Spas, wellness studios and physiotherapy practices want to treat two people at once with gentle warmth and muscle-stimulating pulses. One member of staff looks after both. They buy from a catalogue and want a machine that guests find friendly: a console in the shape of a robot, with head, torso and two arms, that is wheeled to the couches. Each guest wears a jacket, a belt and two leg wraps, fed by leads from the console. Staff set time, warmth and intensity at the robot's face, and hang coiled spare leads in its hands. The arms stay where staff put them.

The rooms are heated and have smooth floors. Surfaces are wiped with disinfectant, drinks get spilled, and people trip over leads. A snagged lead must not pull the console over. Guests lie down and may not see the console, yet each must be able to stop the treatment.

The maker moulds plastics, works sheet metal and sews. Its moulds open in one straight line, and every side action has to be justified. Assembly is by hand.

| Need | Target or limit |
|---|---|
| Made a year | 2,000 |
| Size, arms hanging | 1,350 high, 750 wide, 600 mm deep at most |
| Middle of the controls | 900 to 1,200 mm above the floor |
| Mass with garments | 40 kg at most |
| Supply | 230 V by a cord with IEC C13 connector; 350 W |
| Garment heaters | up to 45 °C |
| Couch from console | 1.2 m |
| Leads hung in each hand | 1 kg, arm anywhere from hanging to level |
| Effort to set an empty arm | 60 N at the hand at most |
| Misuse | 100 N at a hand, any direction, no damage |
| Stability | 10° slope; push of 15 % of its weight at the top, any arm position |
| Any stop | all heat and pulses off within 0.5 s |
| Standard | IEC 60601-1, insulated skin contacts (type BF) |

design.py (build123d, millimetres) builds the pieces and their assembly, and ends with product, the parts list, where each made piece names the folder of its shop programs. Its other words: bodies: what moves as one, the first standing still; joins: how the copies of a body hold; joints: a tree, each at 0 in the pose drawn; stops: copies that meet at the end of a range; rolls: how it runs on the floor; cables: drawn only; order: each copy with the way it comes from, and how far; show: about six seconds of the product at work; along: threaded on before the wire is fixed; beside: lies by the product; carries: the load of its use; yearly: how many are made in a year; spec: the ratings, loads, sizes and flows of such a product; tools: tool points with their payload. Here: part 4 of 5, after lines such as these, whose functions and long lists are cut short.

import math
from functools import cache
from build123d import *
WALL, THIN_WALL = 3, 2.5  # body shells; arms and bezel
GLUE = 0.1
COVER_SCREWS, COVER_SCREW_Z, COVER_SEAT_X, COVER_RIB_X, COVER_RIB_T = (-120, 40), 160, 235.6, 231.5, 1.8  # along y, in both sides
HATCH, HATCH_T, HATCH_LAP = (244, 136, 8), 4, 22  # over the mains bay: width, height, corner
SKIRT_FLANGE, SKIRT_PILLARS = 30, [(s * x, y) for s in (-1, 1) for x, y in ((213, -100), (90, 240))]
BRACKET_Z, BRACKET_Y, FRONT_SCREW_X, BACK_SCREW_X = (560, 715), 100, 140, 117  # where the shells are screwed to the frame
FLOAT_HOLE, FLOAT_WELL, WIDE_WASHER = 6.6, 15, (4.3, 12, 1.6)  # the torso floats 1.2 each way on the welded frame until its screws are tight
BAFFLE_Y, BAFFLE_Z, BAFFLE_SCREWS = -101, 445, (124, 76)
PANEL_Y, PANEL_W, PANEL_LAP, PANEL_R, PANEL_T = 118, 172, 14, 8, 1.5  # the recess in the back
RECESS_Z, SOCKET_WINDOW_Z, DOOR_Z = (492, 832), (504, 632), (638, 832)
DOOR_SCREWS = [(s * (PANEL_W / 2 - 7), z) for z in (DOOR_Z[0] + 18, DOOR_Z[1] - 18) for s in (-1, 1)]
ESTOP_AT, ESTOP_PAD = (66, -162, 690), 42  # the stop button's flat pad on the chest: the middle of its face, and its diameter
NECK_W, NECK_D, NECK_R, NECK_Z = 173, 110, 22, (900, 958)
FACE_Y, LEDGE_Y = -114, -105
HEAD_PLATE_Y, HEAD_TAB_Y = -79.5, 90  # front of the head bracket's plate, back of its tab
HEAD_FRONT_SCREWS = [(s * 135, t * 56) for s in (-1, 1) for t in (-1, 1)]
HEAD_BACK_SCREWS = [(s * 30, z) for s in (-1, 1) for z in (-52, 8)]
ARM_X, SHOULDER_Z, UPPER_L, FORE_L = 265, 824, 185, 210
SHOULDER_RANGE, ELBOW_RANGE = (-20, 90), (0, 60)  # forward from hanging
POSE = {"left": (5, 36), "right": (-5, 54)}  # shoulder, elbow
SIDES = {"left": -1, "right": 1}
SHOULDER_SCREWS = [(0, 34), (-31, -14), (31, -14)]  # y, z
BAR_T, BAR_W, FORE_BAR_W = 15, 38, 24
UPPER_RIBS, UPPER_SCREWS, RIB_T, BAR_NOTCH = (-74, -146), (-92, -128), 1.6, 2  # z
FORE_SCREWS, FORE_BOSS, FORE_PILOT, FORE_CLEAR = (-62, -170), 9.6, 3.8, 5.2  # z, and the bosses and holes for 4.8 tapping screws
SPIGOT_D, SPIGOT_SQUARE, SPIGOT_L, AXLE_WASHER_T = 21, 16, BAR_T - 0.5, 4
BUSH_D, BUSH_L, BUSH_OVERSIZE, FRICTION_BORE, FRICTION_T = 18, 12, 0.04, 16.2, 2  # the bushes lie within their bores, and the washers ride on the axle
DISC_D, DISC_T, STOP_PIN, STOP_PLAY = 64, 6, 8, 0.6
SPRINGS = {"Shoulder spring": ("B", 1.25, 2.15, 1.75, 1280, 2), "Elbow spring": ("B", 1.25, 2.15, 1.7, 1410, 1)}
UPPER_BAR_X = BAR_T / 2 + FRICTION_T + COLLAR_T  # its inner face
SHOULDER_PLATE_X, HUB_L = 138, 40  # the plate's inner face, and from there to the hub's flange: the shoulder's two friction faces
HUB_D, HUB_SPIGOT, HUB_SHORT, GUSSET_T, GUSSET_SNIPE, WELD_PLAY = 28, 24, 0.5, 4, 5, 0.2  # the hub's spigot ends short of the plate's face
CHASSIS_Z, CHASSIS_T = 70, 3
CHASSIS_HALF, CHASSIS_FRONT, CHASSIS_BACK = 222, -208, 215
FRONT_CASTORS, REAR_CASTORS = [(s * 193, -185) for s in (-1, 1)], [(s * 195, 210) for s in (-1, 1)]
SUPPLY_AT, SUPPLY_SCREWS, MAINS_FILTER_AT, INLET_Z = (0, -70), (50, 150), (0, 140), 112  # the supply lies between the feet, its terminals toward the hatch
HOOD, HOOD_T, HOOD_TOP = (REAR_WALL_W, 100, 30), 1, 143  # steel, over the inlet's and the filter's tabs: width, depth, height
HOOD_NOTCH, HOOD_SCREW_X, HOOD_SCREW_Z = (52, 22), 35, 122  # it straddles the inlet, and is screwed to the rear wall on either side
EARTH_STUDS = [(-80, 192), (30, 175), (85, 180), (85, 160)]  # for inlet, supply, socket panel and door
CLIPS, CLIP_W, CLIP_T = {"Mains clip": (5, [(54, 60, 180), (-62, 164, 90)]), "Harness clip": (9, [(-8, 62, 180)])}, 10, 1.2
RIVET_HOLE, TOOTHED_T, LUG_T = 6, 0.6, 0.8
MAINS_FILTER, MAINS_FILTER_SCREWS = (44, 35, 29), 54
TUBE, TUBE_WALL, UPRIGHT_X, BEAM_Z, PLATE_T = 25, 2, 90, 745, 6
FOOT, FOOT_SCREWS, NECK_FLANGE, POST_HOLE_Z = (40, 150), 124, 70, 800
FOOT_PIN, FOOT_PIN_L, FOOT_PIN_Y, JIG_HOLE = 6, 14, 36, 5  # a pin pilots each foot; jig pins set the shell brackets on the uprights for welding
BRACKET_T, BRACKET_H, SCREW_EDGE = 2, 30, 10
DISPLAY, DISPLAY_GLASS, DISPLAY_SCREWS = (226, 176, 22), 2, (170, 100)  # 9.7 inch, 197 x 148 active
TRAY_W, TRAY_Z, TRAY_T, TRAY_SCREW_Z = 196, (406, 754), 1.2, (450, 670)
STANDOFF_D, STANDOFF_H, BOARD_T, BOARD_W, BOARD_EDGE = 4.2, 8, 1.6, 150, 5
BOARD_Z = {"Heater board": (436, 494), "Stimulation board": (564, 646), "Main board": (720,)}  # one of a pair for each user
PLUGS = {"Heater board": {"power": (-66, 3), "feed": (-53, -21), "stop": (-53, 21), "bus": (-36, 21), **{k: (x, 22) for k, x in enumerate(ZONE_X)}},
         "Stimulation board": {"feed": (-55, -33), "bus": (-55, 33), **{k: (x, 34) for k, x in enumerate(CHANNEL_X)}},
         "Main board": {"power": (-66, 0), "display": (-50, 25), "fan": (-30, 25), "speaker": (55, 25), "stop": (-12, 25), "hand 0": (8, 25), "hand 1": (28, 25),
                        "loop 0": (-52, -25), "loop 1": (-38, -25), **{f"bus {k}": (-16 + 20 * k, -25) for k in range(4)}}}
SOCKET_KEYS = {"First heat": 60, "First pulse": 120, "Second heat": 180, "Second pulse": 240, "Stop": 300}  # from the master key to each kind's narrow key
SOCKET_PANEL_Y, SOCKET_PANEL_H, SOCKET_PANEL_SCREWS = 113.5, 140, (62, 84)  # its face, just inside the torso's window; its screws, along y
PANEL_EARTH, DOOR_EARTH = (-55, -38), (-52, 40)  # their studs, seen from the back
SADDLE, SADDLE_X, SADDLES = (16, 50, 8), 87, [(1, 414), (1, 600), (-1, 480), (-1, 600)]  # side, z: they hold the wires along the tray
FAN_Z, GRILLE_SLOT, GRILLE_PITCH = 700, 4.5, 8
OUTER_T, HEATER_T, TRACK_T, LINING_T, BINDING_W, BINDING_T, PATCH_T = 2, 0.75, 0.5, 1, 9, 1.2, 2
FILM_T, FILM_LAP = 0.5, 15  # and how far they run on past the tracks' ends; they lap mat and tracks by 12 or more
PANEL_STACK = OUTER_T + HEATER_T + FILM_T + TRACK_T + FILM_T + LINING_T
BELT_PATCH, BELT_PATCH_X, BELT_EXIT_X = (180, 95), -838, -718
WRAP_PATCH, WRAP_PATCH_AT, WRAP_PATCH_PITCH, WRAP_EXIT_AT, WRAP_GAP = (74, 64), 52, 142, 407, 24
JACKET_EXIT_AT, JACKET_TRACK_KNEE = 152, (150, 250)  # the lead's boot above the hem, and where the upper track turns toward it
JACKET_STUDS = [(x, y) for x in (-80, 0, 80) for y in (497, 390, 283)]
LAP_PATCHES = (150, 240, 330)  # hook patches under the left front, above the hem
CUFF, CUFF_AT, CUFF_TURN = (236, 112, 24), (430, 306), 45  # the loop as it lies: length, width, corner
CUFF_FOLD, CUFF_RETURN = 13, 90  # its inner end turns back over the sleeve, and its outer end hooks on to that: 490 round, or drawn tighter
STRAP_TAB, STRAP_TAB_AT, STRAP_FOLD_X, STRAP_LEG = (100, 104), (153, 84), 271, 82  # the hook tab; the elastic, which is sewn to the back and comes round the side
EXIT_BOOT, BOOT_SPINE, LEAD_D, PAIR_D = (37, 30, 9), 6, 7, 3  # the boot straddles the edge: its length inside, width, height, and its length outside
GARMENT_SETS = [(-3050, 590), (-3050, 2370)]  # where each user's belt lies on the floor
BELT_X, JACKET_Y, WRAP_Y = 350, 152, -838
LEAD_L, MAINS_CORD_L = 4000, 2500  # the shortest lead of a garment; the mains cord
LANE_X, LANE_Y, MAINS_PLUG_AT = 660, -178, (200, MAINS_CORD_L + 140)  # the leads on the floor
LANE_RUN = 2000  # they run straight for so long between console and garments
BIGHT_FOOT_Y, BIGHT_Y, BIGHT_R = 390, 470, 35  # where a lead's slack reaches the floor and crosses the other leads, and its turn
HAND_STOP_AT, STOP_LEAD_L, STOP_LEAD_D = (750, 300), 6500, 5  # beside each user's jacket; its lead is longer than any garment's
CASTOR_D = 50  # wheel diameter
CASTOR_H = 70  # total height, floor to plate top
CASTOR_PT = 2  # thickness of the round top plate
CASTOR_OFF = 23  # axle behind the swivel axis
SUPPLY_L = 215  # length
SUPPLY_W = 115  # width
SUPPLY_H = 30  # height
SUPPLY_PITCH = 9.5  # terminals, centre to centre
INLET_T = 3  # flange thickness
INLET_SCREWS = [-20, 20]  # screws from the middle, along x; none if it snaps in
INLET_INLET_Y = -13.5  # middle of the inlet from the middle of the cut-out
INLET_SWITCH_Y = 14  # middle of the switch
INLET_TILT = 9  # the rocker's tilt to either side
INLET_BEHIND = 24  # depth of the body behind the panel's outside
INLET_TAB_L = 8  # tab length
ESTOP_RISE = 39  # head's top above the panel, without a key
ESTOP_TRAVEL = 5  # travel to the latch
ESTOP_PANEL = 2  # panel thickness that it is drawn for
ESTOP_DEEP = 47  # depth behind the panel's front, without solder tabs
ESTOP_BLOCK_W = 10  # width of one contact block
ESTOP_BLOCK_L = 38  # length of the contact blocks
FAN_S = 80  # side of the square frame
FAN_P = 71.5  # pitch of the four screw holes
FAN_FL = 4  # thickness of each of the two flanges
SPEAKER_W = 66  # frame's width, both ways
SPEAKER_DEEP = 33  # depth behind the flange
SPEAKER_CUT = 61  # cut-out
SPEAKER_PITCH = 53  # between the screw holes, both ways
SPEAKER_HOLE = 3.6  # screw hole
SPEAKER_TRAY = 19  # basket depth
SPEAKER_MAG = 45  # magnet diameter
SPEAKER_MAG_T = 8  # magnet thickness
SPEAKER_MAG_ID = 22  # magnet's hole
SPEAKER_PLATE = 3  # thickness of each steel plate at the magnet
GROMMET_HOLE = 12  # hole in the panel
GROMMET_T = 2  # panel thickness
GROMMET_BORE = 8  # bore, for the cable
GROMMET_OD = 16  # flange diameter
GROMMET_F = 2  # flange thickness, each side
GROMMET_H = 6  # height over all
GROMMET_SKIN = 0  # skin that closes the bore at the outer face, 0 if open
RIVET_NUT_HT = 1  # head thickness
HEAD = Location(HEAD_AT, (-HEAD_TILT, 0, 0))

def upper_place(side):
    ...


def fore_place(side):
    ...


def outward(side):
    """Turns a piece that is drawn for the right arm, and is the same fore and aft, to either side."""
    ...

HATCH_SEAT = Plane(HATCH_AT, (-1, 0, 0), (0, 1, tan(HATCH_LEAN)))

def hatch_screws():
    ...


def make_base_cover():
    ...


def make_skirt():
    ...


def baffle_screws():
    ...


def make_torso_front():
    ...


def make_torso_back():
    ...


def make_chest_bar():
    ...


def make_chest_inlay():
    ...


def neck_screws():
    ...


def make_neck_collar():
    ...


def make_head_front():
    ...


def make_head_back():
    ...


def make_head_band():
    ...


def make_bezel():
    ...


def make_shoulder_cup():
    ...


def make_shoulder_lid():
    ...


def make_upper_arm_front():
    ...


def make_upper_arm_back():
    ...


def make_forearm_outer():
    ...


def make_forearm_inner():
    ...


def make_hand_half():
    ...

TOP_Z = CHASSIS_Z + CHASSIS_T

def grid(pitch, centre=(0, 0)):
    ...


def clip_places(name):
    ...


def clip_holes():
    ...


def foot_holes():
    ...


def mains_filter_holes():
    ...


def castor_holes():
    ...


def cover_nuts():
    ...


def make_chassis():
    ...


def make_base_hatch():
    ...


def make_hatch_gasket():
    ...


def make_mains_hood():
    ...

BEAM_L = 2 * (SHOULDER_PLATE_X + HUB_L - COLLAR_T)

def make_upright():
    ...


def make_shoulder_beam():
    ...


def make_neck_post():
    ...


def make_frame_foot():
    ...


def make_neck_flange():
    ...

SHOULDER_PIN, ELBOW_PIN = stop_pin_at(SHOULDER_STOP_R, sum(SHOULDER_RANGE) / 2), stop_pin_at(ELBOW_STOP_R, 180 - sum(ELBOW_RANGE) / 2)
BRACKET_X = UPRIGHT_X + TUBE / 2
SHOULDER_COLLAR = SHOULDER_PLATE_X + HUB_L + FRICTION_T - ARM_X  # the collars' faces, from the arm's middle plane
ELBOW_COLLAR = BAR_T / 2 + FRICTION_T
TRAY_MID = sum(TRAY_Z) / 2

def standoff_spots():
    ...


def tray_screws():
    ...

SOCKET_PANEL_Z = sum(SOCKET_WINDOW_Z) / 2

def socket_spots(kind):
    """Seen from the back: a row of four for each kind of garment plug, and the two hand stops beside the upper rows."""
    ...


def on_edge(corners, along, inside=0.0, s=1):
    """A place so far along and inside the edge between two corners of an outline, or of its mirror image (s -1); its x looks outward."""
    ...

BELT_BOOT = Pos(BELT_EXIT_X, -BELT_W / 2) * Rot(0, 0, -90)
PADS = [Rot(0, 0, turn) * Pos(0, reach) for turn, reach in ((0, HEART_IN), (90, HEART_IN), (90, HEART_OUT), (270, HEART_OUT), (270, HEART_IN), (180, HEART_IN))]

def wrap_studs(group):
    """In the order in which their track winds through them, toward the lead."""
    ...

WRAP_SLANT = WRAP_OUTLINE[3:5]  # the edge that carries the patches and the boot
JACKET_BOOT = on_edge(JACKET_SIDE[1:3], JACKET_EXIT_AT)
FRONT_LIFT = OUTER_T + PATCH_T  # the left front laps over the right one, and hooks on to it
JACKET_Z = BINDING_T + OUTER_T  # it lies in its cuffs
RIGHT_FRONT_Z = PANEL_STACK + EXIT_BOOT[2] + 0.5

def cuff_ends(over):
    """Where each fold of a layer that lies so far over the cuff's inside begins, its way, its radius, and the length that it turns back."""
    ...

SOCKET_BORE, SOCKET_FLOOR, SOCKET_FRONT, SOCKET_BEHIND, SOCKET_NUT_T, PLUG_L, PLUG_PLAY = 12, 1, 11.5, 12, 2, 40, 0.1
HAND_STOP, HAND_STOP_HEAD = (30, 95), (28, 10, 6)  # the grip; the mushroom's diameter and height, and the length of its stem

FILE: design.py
def make_speaker_frame():
    a, b = SPEAKER_CUT / 2 - 1.5, min(SPEAKER_MAG / 2 + 3, SPEAKER_CUT / 2 - 2)
    with BuildPart() as frame:
        with BuildSketch(Plane.XZ):  # 0.8 mm sheet, pressed to a bowl
            with BuildLine():
                Polyline((0, -SPEAKER_TRAY), (b, -SPEAKER_TRAY), (a + 0.9, 0), (a + 0.9, 0.8), (a, 0.8), (b - 0.9, -SPEAKER_TRAY + 0.8), (0, -SPEAKER_TRAY + 0.8), close=True)
            make_face()
        revolve(axis=Axis.Z)
        with PolarLocations((a + b) / 2, 4):
            with Locations((0, 0, -SPEAKER_TRAY * 0.48)):
                Box(12, SPEAKER_CUT * 0.42, SPEAKER_TRAY * 0.5, mode=Mode.SUBTRACT)  # windows behind the cone
        with BuildSketch():
            with BuildSketch(mode=Mode.PRIVATE) as rounds:
                Circle(SPEAKER_W / 2)
                with GridLocations(SPEAKER_PITCH, SPEAKER_PITCH, 2, 2):
                    Circle(SPEAKER_HOLE)
            make_hull(rounds.sketch.edges())
            Circle(a, mode=Mode.SUBTRACT)
            with GridLocations(SPEAKER_PITCH, SPEAKER_PITCH, 2, 2):
                Circle(SPEAKER_HOLE / 2, mode=Mode.SUBTRACT)
        extrude(amount=0.8)
        with Locations((0, 0, -SPEAKER_TRAY), (0, 0, -SPEAKER_TRAY - SPEAKER_PLATE - SPEAKER_MAG_T)):
            Cylinder(SPEAKER_MAG / 2 - 1, SPEAKER_PLATE, align=(Align.CENTER, Align.CENTER, Align.MAX))
        with Locations((0, 0, -SPEAKER_TRAY)):
            Cylinder(SPEAKER_MAG_ID / 2 - 2, SPEAKER_DEEP - SPEAKER_TRAY, align=(Align.CENTER, Align.CENTER, Align.MAX))  # the pole
    return frame.part


def make_speaker_magnet():
    with BuildPart() as magnet:
        with Locations((0, 0, -SPEAKER_TRAY - SPEAKER_PLATE)):
            Cylinder(SPEAKER_MAG / 2, SPEAKER_MAG_T, align=(Align.CENTER, Align.CENTER, Align.MAX))
            Cylinder(SPEAKER_MAG_ID / 2, SPEAKER_MAG_T, align=(Align.CENTER, Align.CENTER, Align.MAX), mode=Mode.SUBTRACT)
        chamfer(magnet.edges().filter_by(GeomType.CIRCLE), 0.5)
    return magnet.part


def make_speaker_cone():
    a, c, low, roll = SPEAKER_CUT / 2 - 1.5, SPEAKER_MAG_ID / 2 - 1.4, -SPEAKER_TRAY + 2.5, 0.08 * SPEAKER_W
    with BuildPart() as cone:
        with BuildSketch(Plane.XZ):  # edge, half-round roll, cone and dust cap: one curve drawn twice, 0.4 mm apart
            with BuildLine():
                for z in (0.8, 1.2):
                    Line((a + 1.5, z), (a - 0.5, z))
                    ThreePointArc((a - 0.5, z), (a - 0.5 - roll / 2, z + 0.35 * roll), (a - 0.5 - roll, z))
                    Line((a - 0.5 - roll, z), (c, low + z))
                    ThreePointArc((c, low + z), (c / 2, low + z + 0.26 * c), (0, low + z + 0.35 * c))
                Line((a + 1.5, 0.8), (a + 1.5, 1.2))
                Line((0, low + 0.35 * c + 0.8), (0, low + 0.35 * c + 1.2))
            make_face()
        revolve(axis=Axis.Z)
        with BuildSketch(Plane.XY.offset(0.8)):  # the card ring that holds the edge down
            Circle(SPEAKER_W / 2 - 0.5)
            Circle(a + 0.5, mode=Mode.SUBTRACT)
            with GridLocations(SPEAKER_PITCH, SPEAKER_PITCH, 2, 2):
                Circle(SPEAKER_HOLE, mode=Mode.SUBTRACT)
        extrude(amount=1.2)
    return cone.part


def make_speaker_terminals():
    inner = SPEAKER_MAG / 2 - 0.9
    long = min(SPEAKER_CUT / 2 - 0.8, SPEAKER_MAG / 2 + 8) - inner  # so that the tags pass the cut-out
    with BuildPart() as terminals:
        with Locations((0, -inner, -SPEAKER_TRAY)):
            Box(10, 2.8, 1, align=(Align.CENTER, Align.MAX, Align.MAX))  # fibre board under the bowl's floor
        with Locations((-3, -inner, -SPEAKER_TRAY - 1), (3, -inner, -SPEAKER_TRAY - 1)):
            Box(2.4, long, 0.5, align=(Align.CENTER, Align.MAX, Align.MAX))
    return terminals.part


def make_grommet():
    with BuildPart() as grommet:
        with Locations((0, 0, GROMMET_F / 2), (0, 0, -GROMMET_T - GROMMET_F / 2)):
            Cylinder(GROMMET_OD / 2, GROMMET_F)
        fillet(grommet.edges(), 0.4 * GROMMET_F)
        with Locations((0, 0, -GROMMET_T / 2)):
            Cylinder(GROMMET_HOLE / 2, GROMMET_T)  # the groove that the panel sits in
        with Locations((0, 0, GROMMET_F - GROMMET_SKIN)):
            Cylinder(GROMMET_BORE / 2, GROMMET_H - GROMMET_SKIN, align=(Align.CENTER, Align.CENTER, Align.MAX), mode=Mode.SUBTRACT)
        rims = grommet.edges().filter_by(GeomType.CIRCLE).filter_by(lambda e: abs(e.radius - GROMMET_BORE / 2) < 0.01).sort_by(Axis.Z)
        fillet(rims[:1] if GROMMET_SKIN else rims, 0.2 * GROMMET_F)
    return grommet.part


# ======== Where every copy stands, what joins it, and the order in which it goes in
PLACES, JOINS, BODIES, JOINTS, STOPS = {}, [], {"frame": []}, [], []
UP, DOWN, FORE, AFT = (0, 0, 1), (0, 0, -1), (0, -1, 0), (0, 1, 0)
AXIS_X = Rot(0, -90, 0)  # stands a flat piece across the arm's axes: its x up, its z inward on the right side


def put(piece, *places):
    """Enters copies of a piece, and gives their names."""
    known = PLACES.setdefault(piece, [])
    known += places
    return [f"{piece}-{k + 1}" for k in range(len(known) - len(places), len(known))]


def placed(name, piece):
    return [place * piece for place in PLACES[name]]


def seat(at, out):
    """The place of a screw whose head looks that way."""
    return Plane(at, z_dir=out).location


def from_back(y, z, x=0):
    return Plane((x, y, z), (-1, 0, 0), AFT).location


def from_front(y, z):
    return Plane((0, y, z), (1, 0, 0), FORE).location


def point(place, *at):
    return [round(v, 3) for v in (place * Pos(*at)).position]


def heading(place, *way):
    return [round(v, 5) for v in (place * Pos(*way)).position - place.position]


def join(these, that, how):
    JOINS.extend([this, other, how] for this in these for other in that)


def step(copies, way=None, travel=30):
    return {"put": copies, "from": list(way), "travel": travel} if way else {"put": copies}


def group(name, steps, way, travel):
    return [{"group": name, "steps": steps}, step([f"@{name}"], way, travel)]


def clinch(sheet_copy, seats, d=4):
    """Presses a self-clinching nut into the sheet at each seat."""
    nuts = put(f"Clinch nut M{d}", *seats)
    join(nuts, sheet_copy, "press")
    return step(nuts, heading(seats[0], *UP), 8)


def earth_point(sheet_copy, places, t):
    """Steps for a stud pressed through from the far face, and for the washer, lug and locknut on it. The places lie on the near face, masked bare."""
    studs, out = put("Earth stud", *(place * Pos(0, 0, -t) for place in places)), heading(places[0], *UP)
    join(studs, sheet_copy, "press")
    stack = [step(put(name, *(place * Pos(0, 0, z) for place in places)), out, 15)
             for name, z in (("Toothed washer M4", 0), ("Earth lug", TOOTHED_T), ("Nut M4", TOOTHED_T + LUG_T))]
    return [step(studs, heading(places[0], *DOWN), 15), *stack]


def joint(name, on, copies, place, at, axis, kind="hinge", **words):
    """A body, and the joint on which it moves; at and axis are given in the place."""
    BODIES[name] = copies
    JOINTS.append({"name": name, "type": kind, "on": on, "moves": name, "at": point(place, *at), "axis": heading(place, *axis), **words})


# ---- Base
SUPPLY_PLACE = Pos(*SUPPLY_AT, TOP_Z) * Rot(0, 0, 90)
INLET_PLACE = from_back(CHASSIS_BACK, INLET_Z) * Rot(0, 0, 90)
EARTH_PLACES = [Pos(*at, TOP_Z) for at in EARTH_STUDS]
WHEELS = []


def under_chassis(at):
    return Pos(*at, CHASSIS_Z) * Rot(0, 0, -90)


def fit_wheel(k, name, on, place):
    wheel = put(name, place)
    joint(f"wheel {k}", on, wheel, place, (-CASTOR_OFF, 0, CASTOR_D / 2 - CASTOR_H), AFT)
    WHEELS.append([f"wheel {k}", *wheel])
    return wheel


def fit_fixed_castor(k, at):
    place = under_chassis(at)
    return step(put("Fixed castor bracket", place) + fit_wheel(k, "Fixed castor wheel", "frame", place * Pos(CASTOR_OFF, 0, 0)), DOWN, 50)


def fit_braked_castor(k, at):
    place = under_chassis(at)
    plate, fork, pedal = (put(name, place) for name in ("Braked castor plate", "Braked castor fork", "Castor pedal"))
    joint(f"swivel {k}", "frame", fork, place, (0, 0, 0), UP)
    joint(f"pedal {k}", f"swivel {k}", pedal, place, (-33, 0, -14.5), FORE, range=[0, 15], holds_by=pedal + fork)
    return step(plate + fork + fit_wheel(k, "Braked castor wheel", f"swivel {k}", place) + pedal, DOWN)


def fit_hood():
    """Its screws are reached in the mains plug's bay; their toothed washers earth it."""
    wall = CHASSIS_BACK - CHASSIS_T
    hood = put("Mains hood", Pos(0, wall - HOOD[1] / 2, HOOD_TOP) * Rot(0, 180, 0))

    def seats(y, way):
        return [seat((s * HOOD_SCREW_X, y, HOOD_SCREW_Z), way) for s in (-1, 1)]

    return [*group("mains hood", [step(hood), clinch(hood, seats(wall - HOOD_T, FORE))], UP, 50),
            step(put("Toothed washer M4", *seats(CHASSIS_BACK, AFT)), AFT), step(put("Screw M4x8", *seats(CHASSIS_BACK + TOOTHED_T, AFT)), AFT)]


def fit_base():
    chassis = put("Chassis", Pos(0, 0, CHASSIS_Z))
    inlet, rocker = put("Mains inlet", INLET_PLACE), put("Mains rocker", INLET_PLACE)
    joint("mains switch", "frame", rocker, INLET_PLACE, (0, INLET_SWITCH_Y, INLET_T - 1), AFT, range=[0, 2 * INLET_TILT], holds_by=rocker + inlet)
    cover, mesh = put("Base cover", Pos()), put("Vent mesh", Pos())
    rivets = put("Rivet nut", *(HATCH_SEAT.location * Pos(*at) for at in hatch_screws()))
    join(mesh, cover, "glue")
    join(rivets, cover, "crimp")
    cover_screws = [put("Screw M4x10", *(seat((s * COVER_SEAT_X, y, COVER_SCREW_Z), (s, 0, 0)) for y in COVER_SCREWS)) for s in (-1, 1)]
    return [
        step(chassis), clinch(chassis, [Pos(*at, TOP_Z) for at in castor_holes()], 5),
        clinch(chassis, [Pos(*at, TOP_Z) for at in SKIRT_PILLARS]), clinch(chassis, [seat((*at, CHASSIS_Z), DOWN) for at in mains_filter_holes() + clip_holes()]),
        *(clinch(chassis, [seat(at, way) for at, way in cover_nuts() if way[0] == s]) for s in (-1, 1)), *earth_point(chassis, EARTH_PLACES, CHASSIS_T),
        step(put("Power supply", SUPPLY_PLACE) + put("Supply terminal cover", SUPPLY_PLACE), UP),
        step(put("Screw M4x6", *(seat((*at, CHASSIS_Z), DOWN) for at in grid(SUPPLY_SCREWS, SUPPLY_AT))), DOWN),
        step(put("Mains filter", Pos(*MAINS_FILTER_AT, TOP_Z)), UP),
        step([copy for name in CLIPS for copy in put(name, *clip_places(name))], UP),
        step(put("Screw M4x8", *(Pos(*at, TOP_Z + 1) for at in mains_filter_holes()), *(Pos(*at, TOP_Z + 2 * CLIP_T) for at in clip_holes())), UP),
        step(inlet + rocker, AFT, 50),
        step(put("Inlet screw", *(INLET_PLACE * Pos(x, 0, INLET_T) for x in INLET_SCREWS)), AFT), *fit_hood(),
        step(put("Skirt", Pos()), DOWN, 160),
        step(put("Screw M4x10", *(seat((*at, CHASSIS_Z - WALL), DOWN) for at in SKIRT_PILLARS)), DOWN, 60),
        *(fit_fixed_castor(k, at) for k, at in enumerate(FRONT_CASTORS, 1)),
        step(put("Screw M5x10", *(seat((*at, CHASSIS_Z - CASTOR_PT), DOWN) for at in castor_holes())), DOWN, 60),
        *(fit_braked_castor(k, at) for k, at in enumerate(REAR_CASTORS, 3)),
        step(put("Castor nut", *(Pos(*at, TOP_Z) for at in REAR_CASTORS)), UP),
        *group("base cover", [step(cover), step(mesh, AFT), step(rivets, heading(HATCH_SEAT.location, *UP))], UP, 60),
        step(cover_screws[0], (-1, 0, 0)), step(cover_screws[1], (1, 0, 0))]


def fit_hatch():
    """It stays off until the frame's feet are set and the wires are led up. Supply, filter and earth studs are serviced through it."""
    place = HATCH_SEAT.location * Pos(0, 0, RIVET_NUT_HT)
    gasket = put("Hatch gasket", HATCH_SEAT.location)
    join(gasket, ["Base cover-1"], "glue")
    return [step(gasket, heading(place, *UP)), step(put("Base hatch", place), heading(place, *UP), 40),
            step(put("Screw M4x16", *(place * Pos(*at, HATCH_T) for at in hatch_screws())), heading(place, *UP))]


# ---- Frame and boards
SHOULDER_PINS = {}


def fit_frame():
    feet = put("Frame foot", *(Pos(s * UPRIGHT_X, 0, TOP_Z) for s in (-1, 1)))
    uprights = put("Upright", *(Pos(s * UPRIGHT_X, 0, TOP_Z + PLATE_T) for s in (-1, 1)))
    beam = put("Shoulder beam", Pos(BEAM_L / 2, 0, BEAM_Z + TUBE / 2) * AXIS_X)
    post, flange = put("Neck post", Pos(0, 0, BEAM_Z + TUBE)), put("Neck flange", Pos(0, 0, NECK_Z[1] - WALL - PLATE_T))
    join(uprights + post, beam, "weld")
    join(flange, post, "weld")
    steps = [step(beam), step(uprights, DOWN), step(feet, DOWN), step(post, UP), step(flange, UP)]
    pilots = put("Foot pin", *(Pos(s * UPRIGHT_X, FOOT_PIN_Y, TOP_Z + PLATE_T - FOOT_PIN_L) for s in (-1, 1)))
    JOINS.extend([pin, foot, "press"] for pin, foot in zip(pilots, feet))
    coated = [step(pilots, UP)]  # what is pressed in once the frame is welded and coated
    for (side, s), foot, upright in zip(SIDES.items(), feet, uprights):
        brackets = put("Shell bracket", *(Plane((s * BRACKET_X, 0, z), (0, 0, -s), (s, 0, 0)).location for z in BRACKET_Z))
        join([foot, *brackets], [upright], "weld")
        for z, bracket in zip(BRACKET_Z, brackets):
            nut_step = clinch([bracket], [seat((s * BACK_SCREW_X, BRACKET_Y - BRACKET_T, z), FORE)])
            steps += group(f"{side} bracket at {z}", [step([bracket]), nut_step], (s, 0, 0), 30)
        rivets = put("Rivet nut", *(seat((s * UPRIGHT_X, TUBE / 2, z), AFT) for z in TRAY_SCREW_Z))
        join(rivets, [upright], "crimp")
        welded, pressed = fit_shoulder_bearing(side, beam)
        steps += welded
        coated += [*pressed, step(rivets, AFT)]
    return [*group("frame", steps + coated, UP, 360),
            step(put("Toothed washer M6", *(seat((*at, CHASSIS_Z), DOWN) for at in foot_holes())), DOWN),  # they lock the screws and earth the frame
            step(put("Screw M6x12", *(seat((*at, CHASSIS_Z - TOOTHED_T), DOWN) for at in foot_holes())), DOWN),
            step(put("Grommet", seat((0, TUBE / 2, POST_HOLE_Z), AFT)), AFT)]


def fit_bush(bore, face):
    """A stepped mandrel presses the bush just under a face of its bore."""
    bush = put("Pivot bush", face * Pos(0, 0, -(BAR_T + BUSH_L) / 2))
    join(bush, bore, "press")
    return bush


def fit_stop_pin(name, plate, face, s, at):
    """It is pressed flush with the plate's outer face, and stands out toward the robot's middle."""
    pin = put(name, face * Plane((0, at[1], at[0]), (0, at[1], at[0]), (-s, 0, 0)).location)
    join(pin, plate, "press")
    return pin


def fit_shoulder_bearing(side, beam):
    """The steps for what is welded on the beam's end, and those for what is pressed in later."""
    s = SIDES[side]
    out, inward = (s, 0, 0), (-s, 0, 0)
    inner, middle, outer, flange = (Pos(s * (SHOULDER_PLATE_X + x), 0, SHOULDER_Z) for x in (0, PLATE_T / 2, PLATE_T, HUB_L))
    plate, hub = put("Shoulder plate", middle * Pos(PLATE_T / 2, 0, 0) * AXIS_X), put("Shoulder hub", seat(flange.position, inward))
    gusset = put("Shoulder gusset", Plane((outer.position.X, s * GUSSET_T / 2, BEAM_Z + TUBE), out, (0, -s, 0)).location)
    join(beam + hub, plate + gusset, "weld")
    join(gusset, plate, "weld")
    SHOULDER_PINS[side] = fit_stop_pin("Shoulder pin", plate, outer, s, SHOULDER_PIN)
    return ([step(plate, out, 50), step(hub, out), step(gusset, AFT)],
            [*(step(fit_bush(hub, seat(face.position, way)), way) for face, way in ((flange, out), (inner, inward))), step(SHOULDER_PINS[side], out, 60)])


TRAY_Y = TUBE / 2 + RIVET_NUT_HT
BOARD_Y = TRAY_Y + STANDOFF_H


def fit_boards():
    place = from_back(TRAY_Y, TRAY_MID)
    tray, standoffs = put("Board tray", place), put("Standoff", *(place * Pos(*at) for at in standoff_spots()))
    join(standoffs, tray, "press")
    boards = [copy for name, levels in BOARD_Z.items() for copy in put(name, *(from_back(BOARD_Y, z) for z in levels))]
    screws = put("Screw M3x6", *(place * Pos(*at, STANDOFF_H + BOARD_T) for at in standoff_spots()))
    saddles = put("Wire saddle", *(from_back(TRAY_Y + TRAY_T, z, s * SADDLE_X) for s, z in SADDLES))
    join(saddles, tray, "glue")
    return [*group("tray", [step(tray), step(standoffs, FORE), step(boards + saddles, AFT), step(screws, AFT)], AFT, 120),
            step(put("Screw M4x12", *(place * Pos(*at, TRAY_T) for at in tray_screws())), AFT)]

# ---- Arms
def fit_pivot(place, bearing, spring):
    """The loose parts of a friction pivot, from the collar inward; bearing is the length between its washers."""
    disc_z, (*_, fitted, _, pairs) = bearing + 2 * FRICTION_T, SPRINGS[spring]
    stack = place * Pos(0, 0, disc_z + DISC_T)
    return (put("Friction washer", place), put("Friction washer", place * Pos(0, 0, disc_z - FRICTION_T)), put("Stop disc", place * Pos(0, 0, disc_z)),
            *(put(spring, stack * Pos(0, 0, (2 * k + 1) * fitted) * Rot(turn, 0, 0)) for k in range(pairs) for turn in (180, 0)),
            put("Locknut", stack * Pos(0, 0, 2 * pairs * fitted)))


def fit_arm(side):
    s, (lift, bend) = SIDES[side], POSE[side]
    out, inward = (s, 0, 0), (-s, 0, 0)
    upper, fore = upper_place(side) * outward(side), fore_place(side) * outward(side)
    ahead, behind = heading(upper_place(side), *FORE), heading(upper_place(side), *AFT)
    shoulder, elbow = upper * Pos(SHOULDER_COLLAR, 0, 0) * AXIS_X, upper * Pos(ELBOW_COLLAR, 0, -UPPER_L) * AXIS_X
    bar_face = UPPER_BAR_X + BAR_T

    shoulder_axle, elbow_axle = put("Shoulder axle", shoulder), put("Elbow axle", elbow)
    lid, cup, bar = put("Shoulder lid", upper), put("Shoulder cup", upper), put("Upper arm bar", upper * Pos(bar_face, 0, 0) * AXIS_X)
    washers = put("Axle washer", *(upper * seat((bar_face, 0, z), (1, 0, 0)) for z in (0, -UPPER_L)))
    axle_screws = put("Screw M8x16", *(upper * seat((bar_face + AXLE_WASHER_T, 0, z), (1, 0, 0)) for z in (0, -UPPER_L)))  # 15 kN, with threadlocker
    lid_screws = put("Shoulder screw", *(upper * seat((UPPER_BAR_X - WALL, y, z), (-1, 0, 0)) for y, z in SHOULDER_SCREWS))
    front, back = put("Upper arm front", upper_place(side)), put("Upper arm back", upper_place(side) * Rot(0, 0, 180))
    back_screws = put("Tapping screw", *(upper_place(side) * seat((0, WALL, z), AFT) for z in UPPER_SCREWS))
    at_shoulder, at_elbow = fit_pivot(shoulder, HUB_L, "Shoulder spring"), fit_pivot(elbow, BAR_T, "Elbow spring")

    fore_bar = put("Forearm bar", fore_place(side) * Pos(BAR_T / 2, 0, 0) * AXIS_X)
    bush = fit_bush(fore_bar, fore * seat((BAR_T / 2, 0, 0), (1, 0, 0)))
    pin = fit_stop_pin("Elbow pin", fore_bar, fore_place(side) * Pos(s * BAR_T / 2, 0, 0), s, ELBOW_PIN)
    outer, inner = put("Forearm outer", fore), put("Forearm inner", fore * Rot(0, 0, 180))
    fore_screws = put("Forearm screw", *(fore * seat((-BAR_T / 2 - WALL, 0, z), (-1, 0, 0)) for z in FORE_SCREWS))
    hand = put("Hand half", *(fore_place(side) * Pos(0, 0, -FORE_L) * Rot(0, 0, turn) for turn in (0, 180)))
    join(hand[:1], hand[1:], "glue")

    upper_parts = [shoulder_axle, elbow_axle, lid, cup, bar, washers, axle_screws, lid_screws, front, back, back_screws, *at_shoulder[2:], *at_elbow[2:]]
    fore_parts = [fore_bar, bush, pin, outer, inner, fore_screws, hand, *at_elbow[:2]]
    for name, on, parts, place, (low, high), now, stack, axle_copy, stop_pin in (
            (f"{side} shoulder", "frame", upper_parts, upper_place(side), SHOULDER_RANGE, lift, at_shoulder, shoulder_axle, SHOULDER_PINS[side]),
            (f"{side} elbow", f"{side} shoulder", fore_parts, fore_place(side), ELBOW_RANGE, bend, at_elbow, elbow_axle, pin)):
        joint(name, on, sum(parts, []), place, (0, 0, 0), (-1, 0, 0), range=[low - now, high - now], holds_by=stack[1] + stack[2])
        STOPS.extend({"joint": name, "at": end - now, "between": stack[2] + stop_pin} for end in (low, high))

    steps = [
        step(bar), step(lid, inward, 80), step(shoulder_axle, inward, 130), step(elbow_axle, inward), step(washers, out), step(axle_screws, out),
        step(at_elbow[0], inward, 60), *group(f"{side} forearm bar", [step(fore_bar), step(bush + pin, out)], inward, 60),
        *(step(part, inward, 50) for part in at_elbow[1:]),
        step(front, ahead, 200), step(back, behind, 60), step(back_screws, behind, 60), step(cup, out, 120), step(lid_screws, inward, 120),
        step(outer, out, 80), *group(f"{side} hand", [step(hand[:1]), step(hand[1:], heading(fore_place(side), *AFT))], inward, 100),
        step(inner, inward, 80), step(fore_screws, inward, 80), step(at_shoulder[0], inward, 90)]
    return [*group(f"{side} arm", steps, out, 100), *(step(part, inward, 45) for part in at_shoulder[1:])]


# ---- Torso, neck and head
SPEAKER_PLACE = from_front(BAFFLE_Y, BAFFLE_Z)
DISPLAY_PLACE = HEAD * from_front(HEAD_PLATE_Y, 0)
PANEL_PLACE, DOOR_PLACE = from_back(SOCKET_PANEL_Y - PANEL_T, SOCKET_PANEL_Z), from_back(PANEL_Y, sum(DOOR_Z) / 2)
SOCKET_PLACES = {kind: [PANEL_PLACE * Pos(*at) for at in socket_spots(kind)] for kind in SOCKET_KEYS}
USERS = ("First", "Second")
PANEL_EARTH_PLACE, DOOR_EARTH_PLACE = PANEL_PLACE * Pos(*PANEL_EARTH) * Rot(0, 180, 0), DOOR_PLACE * Pos(*DOOR_EARTH) * Rot(0, 180, -90)
ESTOP_PLACE, FAN_PLACE = Plane(ESTOP_AT, (1, 0, 0), FORE).location, from_front(PANEL_Y, FAN_Z) * Rot(0, 0, -90)


def fit_stop_button():
    """Its wires are plugged in on the main board from behind, while the torso's back is off."""
    body, head, contacts = (put(f"Stop button {part}", ESTOP_PLACE) for part in ("body", "head", "contacts"))
    ring_nut = put("Stop button nut", ESTOP_PLACE * Pos(0, 0, ESTOP_PANEL - WALL))
    joint("stop button", "frame", head, ESTOP_PLACE, (0, 0, ESTOP_RISE), DOWN, "slide", range=[0, ESTOP_TRAVEL], holds_by=head + body)
    return [step(body + head, FORE), step(ring_nut, AFT), step(contacts, AFT)]


def fit_torso():
    front, trim = put("Torso front", Pos()), [copy for name in ("Chest bar", "Chest inlay", "Speaker cloth") for copy in put(name, Pos())]
    join(trim, front, "glue")
    baffle = put("Speaker baffle", SPEAKER_PLACE * Pos(0, 0, -PANEL_T))
    speaker = [step(baffle), clinch(baffle, [SPEAKER_PLACE * seat((*at, -PANEL_T), DOWN) for at in grid((SPEAKER_PITCH, SPEAKER_PITCH))], 3),
               step([copy for part in ("frame", "magnet", "cone", "terminals") for copy in put(f"Speaker {part}", SPEAKER_PLACE)], FORE, 50),
               step(put("Screw M3x6", *(SPEAKER_PLACE * Pos(*at, 0.8) for at in grid((SPEAKER_PITCH, SPEAKER_PITCH)))), FORE)]
    chest = [step(front), step(trim, AFT, 180), *group("speaker", speaker, AFT, 130),
             step(put("Tapping screw", *(seat((x, BAFFLE_Y + PANEL_T, z), AFT) for x, z in baffle_screws())), AFT), *fit_stop_button()]

    def floating(screws, x, y, travel):
        seats = [seat((s * x, y, z), AFT) for s in (-1, 1) for z in BRACKET_Z]
        return [step(put("Wide washer", *seats), AFT, travel), step(put(screws, *(place * Pos(0, 0, WIDE_WASHER[2]) for place in seats)), AFT, travel)]

    return [step(put("Neck collar", Pos(0, 0, NECK_Z[0])), UP, 70), *group("chest", chest, FORE, 400),
            *floating("Tapping screw", FRONT_SCREW_X, BRACKET_T - BRACKET_Y, 30), *fit_socket_panel(),
            step(put("Torso back", Pos()), AFT, 260), *floating("Screw M4x10", BACK_SCREW_X, BRACKET_Y + WALL, 70)]


def fit_socket_panel():
    panel = put("Socket panel", from_front(SOCKET_PANEL_Y, SOCKET_PANEL_Z))

    def seats(x, way):
        return [seat((x, y, BRACKET_Z[0]), (way, 0, 0)) for y in SOCKET_PANEL_SCREWS]

    steps = [step(panel), *(clinch(panel, seats(s * (BRACKET_X - PANEL_T), -s)) for s in (-1, 1)), *earth_point(panel, [PANEL_EARTH_PLACE], PANEL_T),
             step([copy for kind, places in SOCKET_PLACES.items() for copy in put(f"{kind} socket", *places)], FORE),
             step(put("Socket nut", *(place * Pos(0, 0, PANEL_T) for places in SOCKET_PLACES.values() for place in places)), AFT)]
    return [*group("socket panel", steps, AFT, 70), *(step(put("Screw M4x8", *seats(s * (BRACKET_X + BRACKET_T), s)), (s, 0, 0)) for s in (-1, 1))]


def fit_door():
    leaf = put("Service door", DOOR_PLACE)
    fan, rotor = put("Fan frame", FAN_PLACE) + put("Fan leads", FAN_PLACE), put("Fan rotor", FAN_PLACE)
    joint("fan", "frame", rotor, FAN_PLACE, (0, 0, 0), UP)
    corners = grid((FAN_P, FAN_P))
    door = [step(leaf), *earth_point(leaf, [DOOR_EARTH_PLACE], PANEL_T),
            step(fan + rotor, FORE), *(step(put("Nut M4", *(FAN_PLACE * Pos(x, y, FAN_FL) for x, y in corners if y * s > 0)), (s, 0, 0)) for s in (-1, 1)),
            step(put("Screw M4x12", *(FAN_PLACE * seat((*at, -PANEL_T), DOWN) for at in corners)), AFT)]
    return [*group("service door", door, AFT, 110), step(put("Tapping screw", *(seat((x, PANEL_Y + PANEL_T, z), AFT) for x, z in DOOR_SCREWS)), AFT, 60)]


def fit_head():
    ahead, behind, foot = heading(HEAD, *FORE), heading(HEAD, *AFT), NECK_Z[1] + BRACKET_T
    front, bezel = put("Head front", HEAD), put("Bezel", HEAD * Pos(0, LEDGE_Y - GLUE, 0))
    bands, glass = put("Head band", HEAD, HEAD * Rot(0, 180, 0)), put("Display glass", DISPLAY_PLACE)
    gasket = put("Display gasket", DISPLAY_PLACE * Pos(0, 0, DISPLAY[2]))
    join(bezel + bands, front, "glue")
    join(gasket, glass, "glue")
    bracket, bush = put("Head bracket", Pos(0, 0, NECK_Z[1])), put("Cable bush", Pos(0, 0, foot))
    join(bush, bracket, "snap")
    nuts = clinch(bracket, [HEAD * seat((x, HEAD_TAB_Y - BRACKET_T, z), FORE) for x, z in HEAD_BACK_SCREWS])

    def through_plate(spots):
        return [HEAD * seat((x, HEAD_PLATE_Y + BRACKET_T, z), AFT) for x, z in spots]

    return [*group("head bracket", [step(bracket), nuts], UP, 30), step(put("Screw M5x12", *(Pos(*at, foot) for at in neck_screws())), UP),
            step(bush, UP), step(put("Display case", DISPLAY_PLACE) + glass, ahead),
            step(put("Screw M4x6", *through_plate(grid(DISPLAY_SCREWS))), behind), step(gasket, ahead),
            *group("face", [step(front), step(bezel + bands, ahead, 130)], ahead, 160),
            step(put("Tapping screw", *through_plate(HEAD_FRONT_SCREWS)), behind), step(put("Head back", HEAD), behind, 160),
            step(put("Screw M4x8", *(HEAD * seat((x, HEAD_TAB_Y + WALL, z), AFT) for x, z in HEAD_BACK_SCREWS)), behind, 80)]


# ---- Garments, laid out on the floor
LEAD_ENDS = []  # for each garment, the place where its lead leaves along x
GARMENTS = []


def lying(place, z, t, turned):
    """A flat piece at a height; a turned one shows its other face."""
    return place * Pos(0, 0, z + t) * Rot(0, 180, 0) if turned else place * Pos(0, 0, z)


def fit_panel(kind, shell, poles, tape, place, boot_at, on_top, turned=False):
    """Outer fabric, heater, boot and barrier. Tracks, seal, cover and lining are bonded, riveted and sewn aside, so that nothing pierces the barrier,
    and then bonded on it. The cap and the binding close the edge."""
    track_z = OUTER_T + HEATER_T + FILM_T
    layers = [(shell, 0, OUTER_T), ("heater", OUTER_T, HEATER_T), ("barrier", track_z - FILM_T, FILM_T), ("seal", track_z, TRACK_T),
              ("cover", track_z + TRACK_T, FILM_T), ("lining", PANEL_STACK - LINING_T, LINING_T)]
    outer, heater, barrier, sealing, cover, lining = (put(f"{kind} {name}", lying(place, z, t, turned)) for name, z, t in layers)
    tracks, edge = [copy for pole in poles for copy in put(f"{kind} {pole} track", lying(place, track_z, TRACK_T, turned))], put(tape, place)
    boot, cap = (put(name, place * Pos(0, 0, PANEL_STACK) * boot_at) for name in ("Lead boot", "Boot cap"))
    join(outer + lining, edge, "sew")
    join(heater + boot, outer, "sew")  # the mat through its margin, clear of the element
    join(barrier, heater + boot + sealing, "glue")
    join(sealing + tracks + lining, cover, "glue")
    join(cap, boot + lining, "glue")
    face = [step(cover), step(sealing, DOWN), step(tracks, DOWN), step(lining, UP)]
    for name, places in on_top.items():
        copies = put(name, *(place * Pos(0, 0, PANEL_STACK) * at for at in places))
        join(copies, lining, "crimp" if name == "Stud" else "sew")
        if name == "Heart pad":
            JOINS.extend([pad, tracks[2 * k // len(copies)], "sew"] for k, pad in enumerate(copies))
        face.append(step(copies, UP))
    GARMENTS.extend(outer)
    LEAD_ENDS.append(place * boot_at * Pos(BOOT_SPINE, 0, (PANEL_STACK + EXIT_BOOT[2]) / 2))
    return [step(outer), *(step(layer, UP) for layer in (heater, boot, barrier)), *group(f"{lining[0]} fitted", face, UP, 30), step(cap, UP), step(edge, UP)], outer, edge


def fit_belt(place):
    return fit_panel("Belt", "outer", ("left", "right"), "Belt binding", place, BELT_BOOT, {"Heart pad": PADS, "Belt patch": [Pos(BELT_PATCH_X, 0)]})[0]


def fit_wrap(place, s):
    on_top = {"Stud": [Pos(-s * x, y) for x, y in wrap_studs(0) + wrap_studs(1)],
              "Wrap patch": [on_edge(WRAP_SLANT, WRAP_PATCH_AT + k * WRAP_PATCH_PITCH, BINDING_W + 1 + WRAP_PATCH[0] / 2, -s) for k in range(4)]}
    return fit_panel("Wrap", "outer", ("upper", "lower"), "Right wrap binding" if s > 0 else "Left wrap binding", place,
                     on_edge(WRAP_SLANT, WRAP_EXIT_AT, s=-s), on_top, s > 0)[0]


def fit_cuff(place, s, back):
    at = place * Pos(s * CUFF_AT[0], CUFF_AT[1]) * Rot(0, 0, 90 - s * (90 - CUFF_TURN))
    cuff, tape = put("Cuff", at * Pos(0, 0, -OUTER_T)), put("Cuff binding", at * Pos(0, 0, -JACKET_Z))
    hook = put("Wrap patch", at * Pos(cuff_ends(0)[0][0] - WRAP_PATCH[0] / 2, 0, 2 * CUFF_FOLD + OUTER_T))
    join(tape + hook + back, cuff, "sew")
    along = heading(at, 0, -s, 0)
    return group(f"{cuff[0]} sewn", [step(cuff), step(tape, along, 120), step(hook, along, 120)], along, 120)


def fit_jacket(place):
    steps, back, edge = fit_panel("Jacket", "back", ("upper", "lower"), "Jacket binding", place, JACKET_BOOT, {"Stud": [Pos(*at) for at in JACKET_STUDS]})
    for side, z in (("right", RIGHT_FRONT_Z), ("left", RIGHT_FRONT_Z + FRONT_LIFT)):
        s = SIDES[side]
        front = put("Jacket front", lying(place, z, OUTER_T, s < 0))
        tape, band = (put(name, lying(place, z + OUTER_T, BINDING_T, s < 0)) for name in ("Front binding", "Waist band"))
        hooks = put("Wrap patch", *(place * Pos(0, y, z - PATCH_T) for y in LAP_PATCHES)) if s < 0 else []
        tab = put("Strap tab", place * Pos(s * STRAP_TAB_AT[0], STRAP_TAB_AT[1], z + OUTER_T + BINDING_T))
        strap = put(f"{side.title()} waist strap", place * Pos(s * STRAP_FOLD_X, STRAP_TAB_AT[1], -PATCH_T) * outward(side))
        join(edge + tape + band + hooks, front, "sew")
        join(back + tab, strap, "sew")
        steps += [*(step(layer, UP) for layer in (hooks, front, tape, band, tab) if layer), step(strap, (s, 0, 0), 120), *fit_cuff(place, s, back)]
    return steps


def fit_garments():
    steps = []
    for user, at in enumerate(GARMENT_SETS):
        place = Pos(*at)
        sewn = {"jacket": fit_jacket(place * Pos(0, JACKET_Y, JACKET_Z)), "belt": fit_belt(place * Pos(BELT_X, 0)),
                **{f"{side} wrap": fit_wrap(place * Pos(s * WRAP_GAP / 2, WRAP_Y), s) for side, s in SIDES.items()}}
        steps += [item for name, inner in sewn.items() for item in group(f"{name} {user + 1}", inner, UP, 60)]
    return steps


HAND_STOP_PLACES = [Pos(*at) * Pos(*HAND_STOP_AT, HAND_STOP[0] / 2) * Rot(0, 0, 90) for at in GARMENT_SETS]
MAINS_PLUG_PLACE = Pos(*MAINS_PLUG_AT, 18.5) * Rot(0, 0, -90)
CONNECTOR_PLACE = INLET_PLACE * Pos(0, INLET_INLET_Y)


def fit_leads():
    connector = put("Mains connector", CONNECTOR_PLACE)
    join(connector, ["Mains inlet-1"], "press")  # its sprung contacts hold it, and a hand pulls it out
    plugs = [copy for kind, places in SOCKET_PLACES.items() for copy in put(f"{kind} plug", *places)]
    JOINS.extend([plug, plug.replace("plug", "socket"), "snap"] for plug in plugs)
    return [step(plugs + connector, AFT, 80),
            step(put("Hand stop", *HAND_STOP_PLACES) + put("Mains plug", MAINS_PLUG_PLACE), UP)]


ORDER = [*fit_base(), *fit_frame(), *fit_boards(), *fit_arm("left"), *fit_arm("right"), *fit_torso(), *fit_head(), *fit_door(), *fit_hatch(),
         *fit_garments(), *fit_leads()]


# ======== Cables
def cable(d, finish, start, way_out, between, end, way_in, straight=None):
    """From one terminal to another, leaving and arriving in the given directions. straight: the point between from which it runs straight to the next."""
    points = [Vector(p) for p in (start, *between, end)]
    bends = [(b - a).normalized() + (c - b).normalized() for a, b, c in zip(points, points[1:], points[2:])]
    bends = [Vector(w.X, w.Y, 0) if p.Z <= LEAD_D / 2 else w for p, w in zip(points[1:], bends)]  # level where it lies on the floor
    if straight is not None:
        bends[straight] = bends[straight + 1] = points[straight + 2] - points[straight + 1]
    ways = [Vector(way_out), *bends, Vector(way_in)]
    return {"d": d, "finish": finish, "through": [["frame", [round(v, 1) for v in p], [round(v, 3) for v in w.normalized()]] for p, w in zip(points, ways)]}


def header(name, copy, plug, along=0, aside=0):
    """Where a cable enters a board's connector."""
    x, y = PLUGS[name][plug]
    return Vector(point(from_back(BOARD_Y, BOARD_Z[name][copy]), x + along, y + aside, BOARD_T + 1))


def terminal(k):
    """The supply's screws: line, neutral, earth, three minus, three plus."""
    return Vector(point(SUPPLY_PLACE, SUPPLY_L / 2 - 6, 3 - SUPPLY_W / 2 + (k + 0.5) * SUPPLY_PITCH, SUPPLY_H - 11.5))


def through_clip(name, copy, k, count, d):
    """Both ends of the way of one of a bundle's wires through a clip, along the clip's y."""
    r, turn = CLIPS[name][0] / 2, 2 * math.pi * k / count
    return [point(clip_places(name)[copy], (r - d / 2) * math.cos(turn), s * CLIP_W / 2, CLIP_T + r + (r - d / 2) * math.sin(turn)) for s in (-1, 1)]


def mains_wires():
    """They end in insulated, locking receptacles on the tabs, which are not drawn"""
    def tab(x, y):
        return Vector(point(INLET_PLACE, x, y, -INLET_BEHIND - INLET_TAB_L))

    def to_supply(k, colour, start, first):
        return cable(2.2, colour, start, (1, 0, 0), [*first, *through_clip("Mains clip", 0, k + 1, 3, 2.2)], terminal(k), FORE, straight=len(first))

    wires, tab_x, tab_z, clip_y = [], MAINS_FILTER[0] / 2 + 9, TOP_Z + MAINS_FILTER[2] - 8, clip_places("Mains clip")[1].position.Y
    for k, (s, colour) in enumerate(((1, "brown plastic"), (-1, "blue plastic"))):
        pin, pole, switched = tab(7 * s, INLET_INLET_Y - 2), tab(4 * s, INLET_SWITCH_Y - 3.5), tab(4 * s, INLET_SWITCH_Y + 3.5)
        y = MAINS_FILTER_AT[1] + 11 * s
        way = [(0, clip_y - 2, switched.Z), (-30, clip_y, switched.Z - 8), *through_clip("Mains clip", 1, k, 2, 2.2), (-84, (y + clip_y) / 2, 88), (-62, y, tab_z)]
        wires += [cable(2.2, colour, pin, FORE, [(pin + pole) / 2 + Vector(0, -16, 0)], pole, AFT),
                  cable(2.2, colour, switched, FORE, way, (-tab_x, y, tab_z), (1, 0, 0), straight=2),
                  to_supply(k, colour, (tab_x, y, tab_z), [(52 + 3 * s, y - 14, tab_z - 6)])]
    return [*wires, cable(2.2, "green plastic", tab(0, INLET_INLET_Y + 2), FORE, [(-22, 171, 104), (-38, 185, 84)], lug(EARTH_PLACES[0]), (-1, 0, 0)),
            to_supply(2, "green plastic", lug(EARTH_PLACES[1]), [(64, 155, 79)])]


def lug(place):
    return point(place, 18, 0, TOOTHED_T + 2.4)


def lane(k, top):
    """The way of one of eight wires up from the base, through the saddles, to below a height."""
    x, y = SADDLE_X - 2.5 + 5 * (k % 2), 38 + 6 * (k // 2)
    return [(x - 8, y, 310), *((x, y, z) for z in (385, 416, 470, 540, 600, 660) if z < top - 20)]


def power_wires():
    wires = []
    for k, (name, copy) in enumerate((("Heater board", 0), ("Heater board", 1), ("Main board", 0))):
        for pole, colour in enumerate(("black plastic", "red plastic")):
            start, end, n = terminal(3 + k + 3 * pole), header(name, copy, "power", aside=4 * pole - 2), 2 * k + pole
            way = [*through_clip("Harness clip", 0, n, 6, 3)[::-1], (4 * n - 18, 85, 104), (4 * n, 76, 170), (48 + 4 * n, 46, 262), *lane(n, end.Z),
                   (74 + 2 * pole, 44 + 3 * k, end.Z - 3)]
            wires.append(cable(3, colour, start, AFT, way, end, FORE, straight=0))
    for k, (place, way) in enumerate(((PANEL_EARTH_PLACE, [(88, 78, 508), (89, 98, 526)]), (DOOR_EARTH_PLACE, [(70, 66, 705), (58, 84, 670), (54, 104, 700)]))):
        start, end = lug(EARTH_PLACES[2 + k]), lug(place)
        rise = [(122 + 5 * k, start[1] - 4, 92), (112 + 5 * k, 105, 190)]
        wires.append(cable(2.4, "green plastic", start, (1, 0, 0), [*rise, *lane(6 + k, way[0][2]), *way], end, heading(place, -1, 0, 0)))
    return wires


def board_link(start, end, rise):
    along = (end - start).normalized() * 16
    return cable(3.5, "grey plastic", start, AFT, [start + along + Vector(0, rise, 0), end - along + Vector(0, rise, 0)], end, FORE)


def socket_lead(start, socket):
    """It hangs in a loop, so that it is plugged in while the panel is held 90 mm off its seat."""
    end = Vector(point(socket, 0, 0, -SOCKET_BEHIND))
    low, near, far = min(start.Z, end.Z) - SERVICE_LOOP, start.Y + 20, end.Y - 20
    way = [(start.X, near, start.Z - 20), (start.X, near, low + 18), ((start.X + end.X) / 2, (near + far) / 2, low), (end.X, far, low + 18), (end.X, far, end.Z - 20)]
    return cable(3.5, "white plastic", start, AFT, way, end, AFT)


PIN_PITCH, SERVICE_LOOP = 2.5, 58
SPEAKER_WAY = [(-72, 50, 732), (-SADDLE_X, 42, 660), (-SADDLE_X, 41, 600), (-SADDLE_X, 41, 480), (-SADDLE_X, 40, 430), (-62, 14, 399), (-35, -30, 408), (0, -66, 405)]


def board_cables():
    cables = []
    for user in (0, 1):
        cables += [board_link(header("Main board", 0, f"loop {user}"), header("Heater board", user, "stop"), 30 + 4 * user),
                   board_link(header("Main board", 0, f"bus {user}"), header("Heater board", user, "bus"), 38 + 4 * user),
                   board_link(header("Main board", 0, f"bus {user + 2}"), header("Stimulation board", user, "bus"), 26),
                   board_link(header("Heater board", user, "feed"), header("Stimulation board", user, "feed"), 24)]
        leads = [(header(name, user, k), socket) for name, kind in (("Heater board", "heat"), ("Stimulation board", "pulse"))
                 for k, socket in enumerate(SOCKET_PLACES[f"{USERS[user]} {kind}"])]
        cables += [socket_lead(*lead) for lead in [*leads, (header("Main board", 0, f"hand {user}"), SOCKET_PLACES["Stop"][user])]]
    for s in (-1, 1):
        inner, outer, speaker = (header("Main board", 0, plug, s * pins * PIN_PITCH) for plug, pins in (("stop", 0.5), ("stop", 1.5), ("speaker", 0.5)))
        tag = point(SPEAKER_PLACE, -3 * s, 0.8 - SPEAKER_CUT / 2, -SPEAKER_TRAY - 1)
        low, high = (Vector(point(ESTOP_PLACE, -s * ESTOP_BLOCK_W / 2, t * ESTOP_BLOCK_L / 2, 8 - ESTOP_DEEP)) for t in (-1, 1))
        to_low, to_high = ([(1.5 * pin.X + 2, 40, 764), (2 * pin.X + 12, 16, 785), (2 * pin.X + 12, -18, 785)] for pin in (inner, outer))  # over the shoulder beam
        cables += [cable(2, "yellow plastic", inner, AFT, [*to_low, (low.X, -88, high.Z + 4), (low.X, -92, low.Z), (low.X, -108, low.Z - 27)], low, UP),
                   cable(2, "yellow plastic", outer, AFT, [*to_high, (high.X, -110, high.Z + 28)], high, DOWN),
                   cable(1.6, "black plastic", speaker, AFT, [(x - 2 * s, y, z + s) for x, y, z in SPEAKER_WAY], tag, UP)]
    display, fan = header("Main board", 0, "display"), header("Main board", 0, "fan")
    return [*cables, cable(2.8, "black plastic", fan, AFT, [(10, 60, 752), (-48, 72, 736), (-67, 100, FAN_Z)], point(FAN_PLACE, 0, -FAN_S / 2 - 12, 1.5), (1, 0, 0)),
            cable(4, "black plastic", display, AFT, [(40, 56, 768), (6, 40, POST_HOLE_Z - 3), (0, TUBE / 2 - 1, POST_HOLE_Z), (0, -4, POST_HOLE_Z + 20), (0, 0, 900),
                                                     (0, 0, NECK_Z[1]), (0, -4, 1000)], point(DISPLAY_PLACE, 0, -22, -7), heading(HEAD, *FORE))]


def hanging(socket, user):
    x, y, z = point(socket, 0, 0, PLUG_L)
    return [(x, y, z), (x, y + 42 + 40 * user, z - 45), (x, 245 + 25 * user, 400), (x, 285 + 20 * user, 280), (x, 315 + 20 * user, 70)]


def stop_lead(user):
    """It runs along the floor past its user's jacket, and its slack comes back in a bight."""
    end, floor = point(HAND_STOP_PLACES[user], HAND_STOP[1], 0, 0), STOP_LEAD_D / 2
    start, *way = hanging(SOCKET_PLACES["Stop"][user], user)
    x, y, r = end[0], 490 + 20 * user, 40 + 10 * user
    way += [(start[0] - 10, y - 70, floor), (start[0] - 90, y, floor), (start[0] - 150, y, floor), (x + 2 * r + 150, y, floor), (x + 2 * r + 90, y, floor), (x + 2 * r, y + 90, floor)]
    slack = STOP_LEAD_L - sum(map(math.dist, [start, *way], way)) - math.pi * r
    turn = (slack + way[-1][1] + end[1]) / 2
    way += [(x + 2 * r, y + 150, floor), *((x + r * a, turn + r * b, floor) for a, b in ((2, -1), (2, 0), (1, 1), (0, 0), (0, -1))), (x, end[1] + 160, floor), (x, end[1] + 80, floor)]
    return cable(STOP_LEAD_D, "grey rubber", start, AFT, way, end, FORE)


def bight(before, after):
    """The slack of a near garment's lead, between two stretches of its way. It lies behind the console."""
    x, floor = before[-1][0], LEAD_D / 2
    out, back = [(x, BIGHT_FOOT_Y, floor), (x, BIGHT_Y, floor + LEAD_D)], (x - 2 * BIGHT_R, BIGHT_Y, floor + LEAD_D)
    slack = LEAD_L - sum(sum(map(math.dist, way, way[1:])) for way in ([*before, *out], [back, *after])) - math.pi * BIGHT_R
    turn = [(x - BIGHT_R * a, BIGHT_Y + slack / 2 + BIGHT_R * b, floor) for a, b in ((0, 0), (1, 1), (2, 0))]
    return [*out, *turn, back] if slack > 0 else []


def outside_cables():
    floor, cables = LEAD_D / 2, [stop_lead(user) for user in range(len(USERS))]
    for user, k in (divmod(n, 4) for n in range(len(LEAD_ENDS))):
        (x, y, z), *hang = hanging(SOCKET_PLACES[f"{USERS[user]} heat"][k], user)
        (left, level), exit_place = GARMENT_SETS[user], LEAD_ENDS[4 * user + k]
        lane_x, lane_y = left + LANE_X + 8 * k + 32 * user, 430 - 8 * k + 40 * user
        gap = level + LANE_Y - 10 * (k == 2)  # between the belt and the wraps
        path = [[(lane_x - 110, level + JACKET_Y + JACKET_EXIT_AT)], [(left + 480, gap), (left + 200, gap), (left - 290, gap)],
                [(left + 480, gap), (left + 200, gap), (left - 370, gap), (left - 520, level - 330)], []][k]
        near = Vector(point(exit_place, 30, 0, 0))
        turn_y = path[0][1] if path else near.Y + 40
        lane = [(lane_x + 90 + ahead, lane_y) for ahead in (LANE_RUN, LANE_RUN - 60, 60, 0)] + ([(lane_x, lane_y + math.copysign(80, turn_y - lane_y)), (lane_x, turn_y - math.copysign(80, turn_y - lane_y))] if abs(turn_y - lane_y) > 200 else [])
        along = [*((*at, floor) for at in [*lane, *path]), (near.X, near.Y, floor + 5)]
        end, pulse = (point(exit_place, 0, 0, 0), heading(exit_place, -1, 0, 0)), hanging(SOCKET_PLACES[f"{USERS[user]} pulse"][k], user)
        way = [*hang, *(bight([(x, y, z), *hang], [*along, end[0]]) or [(x - 50, lane_y - 15, floor)]), *along]
        cables += [cable(LEAD_D, "grey rubber", (x, y, z), AFT, way, *end),  # the electrodes' pair has its own sheath and plug, and runs on inside the lead
                   cable(PAIR_D, "grey rubber", pulse[0], AFT, [Vector(pulse[1]) + Vector(0, 8, 0), *way[1:]], *end)]
    start, (x, y) = point(CONNECTOR_PLACE, 0, 0, INLET_T + 48), MAINS_PLUG_AT
    way = [(-8, 292, 100), (50, 302, 30), (x - 30, 360, floor), (x, 500, floor), (x, y - 200, floor)]
    return [*cables, cable(7, "black rubber", start, AFT, way, point(MAINS_PLUG_PLACE, 52, 0, 0), AFT, straight=3)]


if __name__ == "__main__":
    assembly = Compound(children=[
        *placed("Base cover", make_base_cover()),  # Base cover
        *placed("Skirt", make_skirt()),  # Skirt
        *placed("Torso front", make_torso_front()),  # Torso front
        *placed("Torso back", make_torso_back()),  # Torso back
        *placed("Chest bar", make_chest_bar()),  # Chest bar

        *placed("Chest inlay", make_chest_inlay()),  # Chest inlay
        *placed("Neck collar", make_neck_collar()),  # Neck collar
        *placed("Head front", make_head_front()),  # Head front
        *placed("Head back", make_head_back()),  # Head back
        *placed("Head band", make_head_band()),  # Head band
        *placed("Bezel", make_bezel()),  # Bezel
        *placed("Shoulder cup", make_shoulder_cup()),  # Shoulder cup
        *placed("Shoulder lid", make_shoulder_lid()),  # Shoulder lid
        *placed("Upper arm front", make_upper_arm_front()),  # Upper arm front
        *placed("Upper arm back", make_upper_arm_back()),  # Upper arm back
        *placed("Forearm outer", make_forearm_outer()),  # Forearm outer
        *placed("Forearm inner", make_forearm_inner()),  # Forearm inner
        *placed("Hand half", make_hand_half()),  # Hand half
        *placed("Chassis", make_chassis()),  # Chassis
        *placed("Base hatch", make_base_hatch()),  # Base hatch
        *placed("Hatch gasket", make_hatch_gasket()),  # Hatch gasket
        *placed("Mains hood", make_mains_hood()),  # Mains hood
        *placed("Frame foot", make_frame_foot()),  # Frame foot
        *placed("Upright", make_upright()),  # Upright
        *placed("Shoulder beam", make_shoulder_beam()),  # Shoulder beam
        *placed("Neck post", make_neck_post()),  # Neck post
        *placed("Neck flange", make_neck_flange()),  # Neck flange
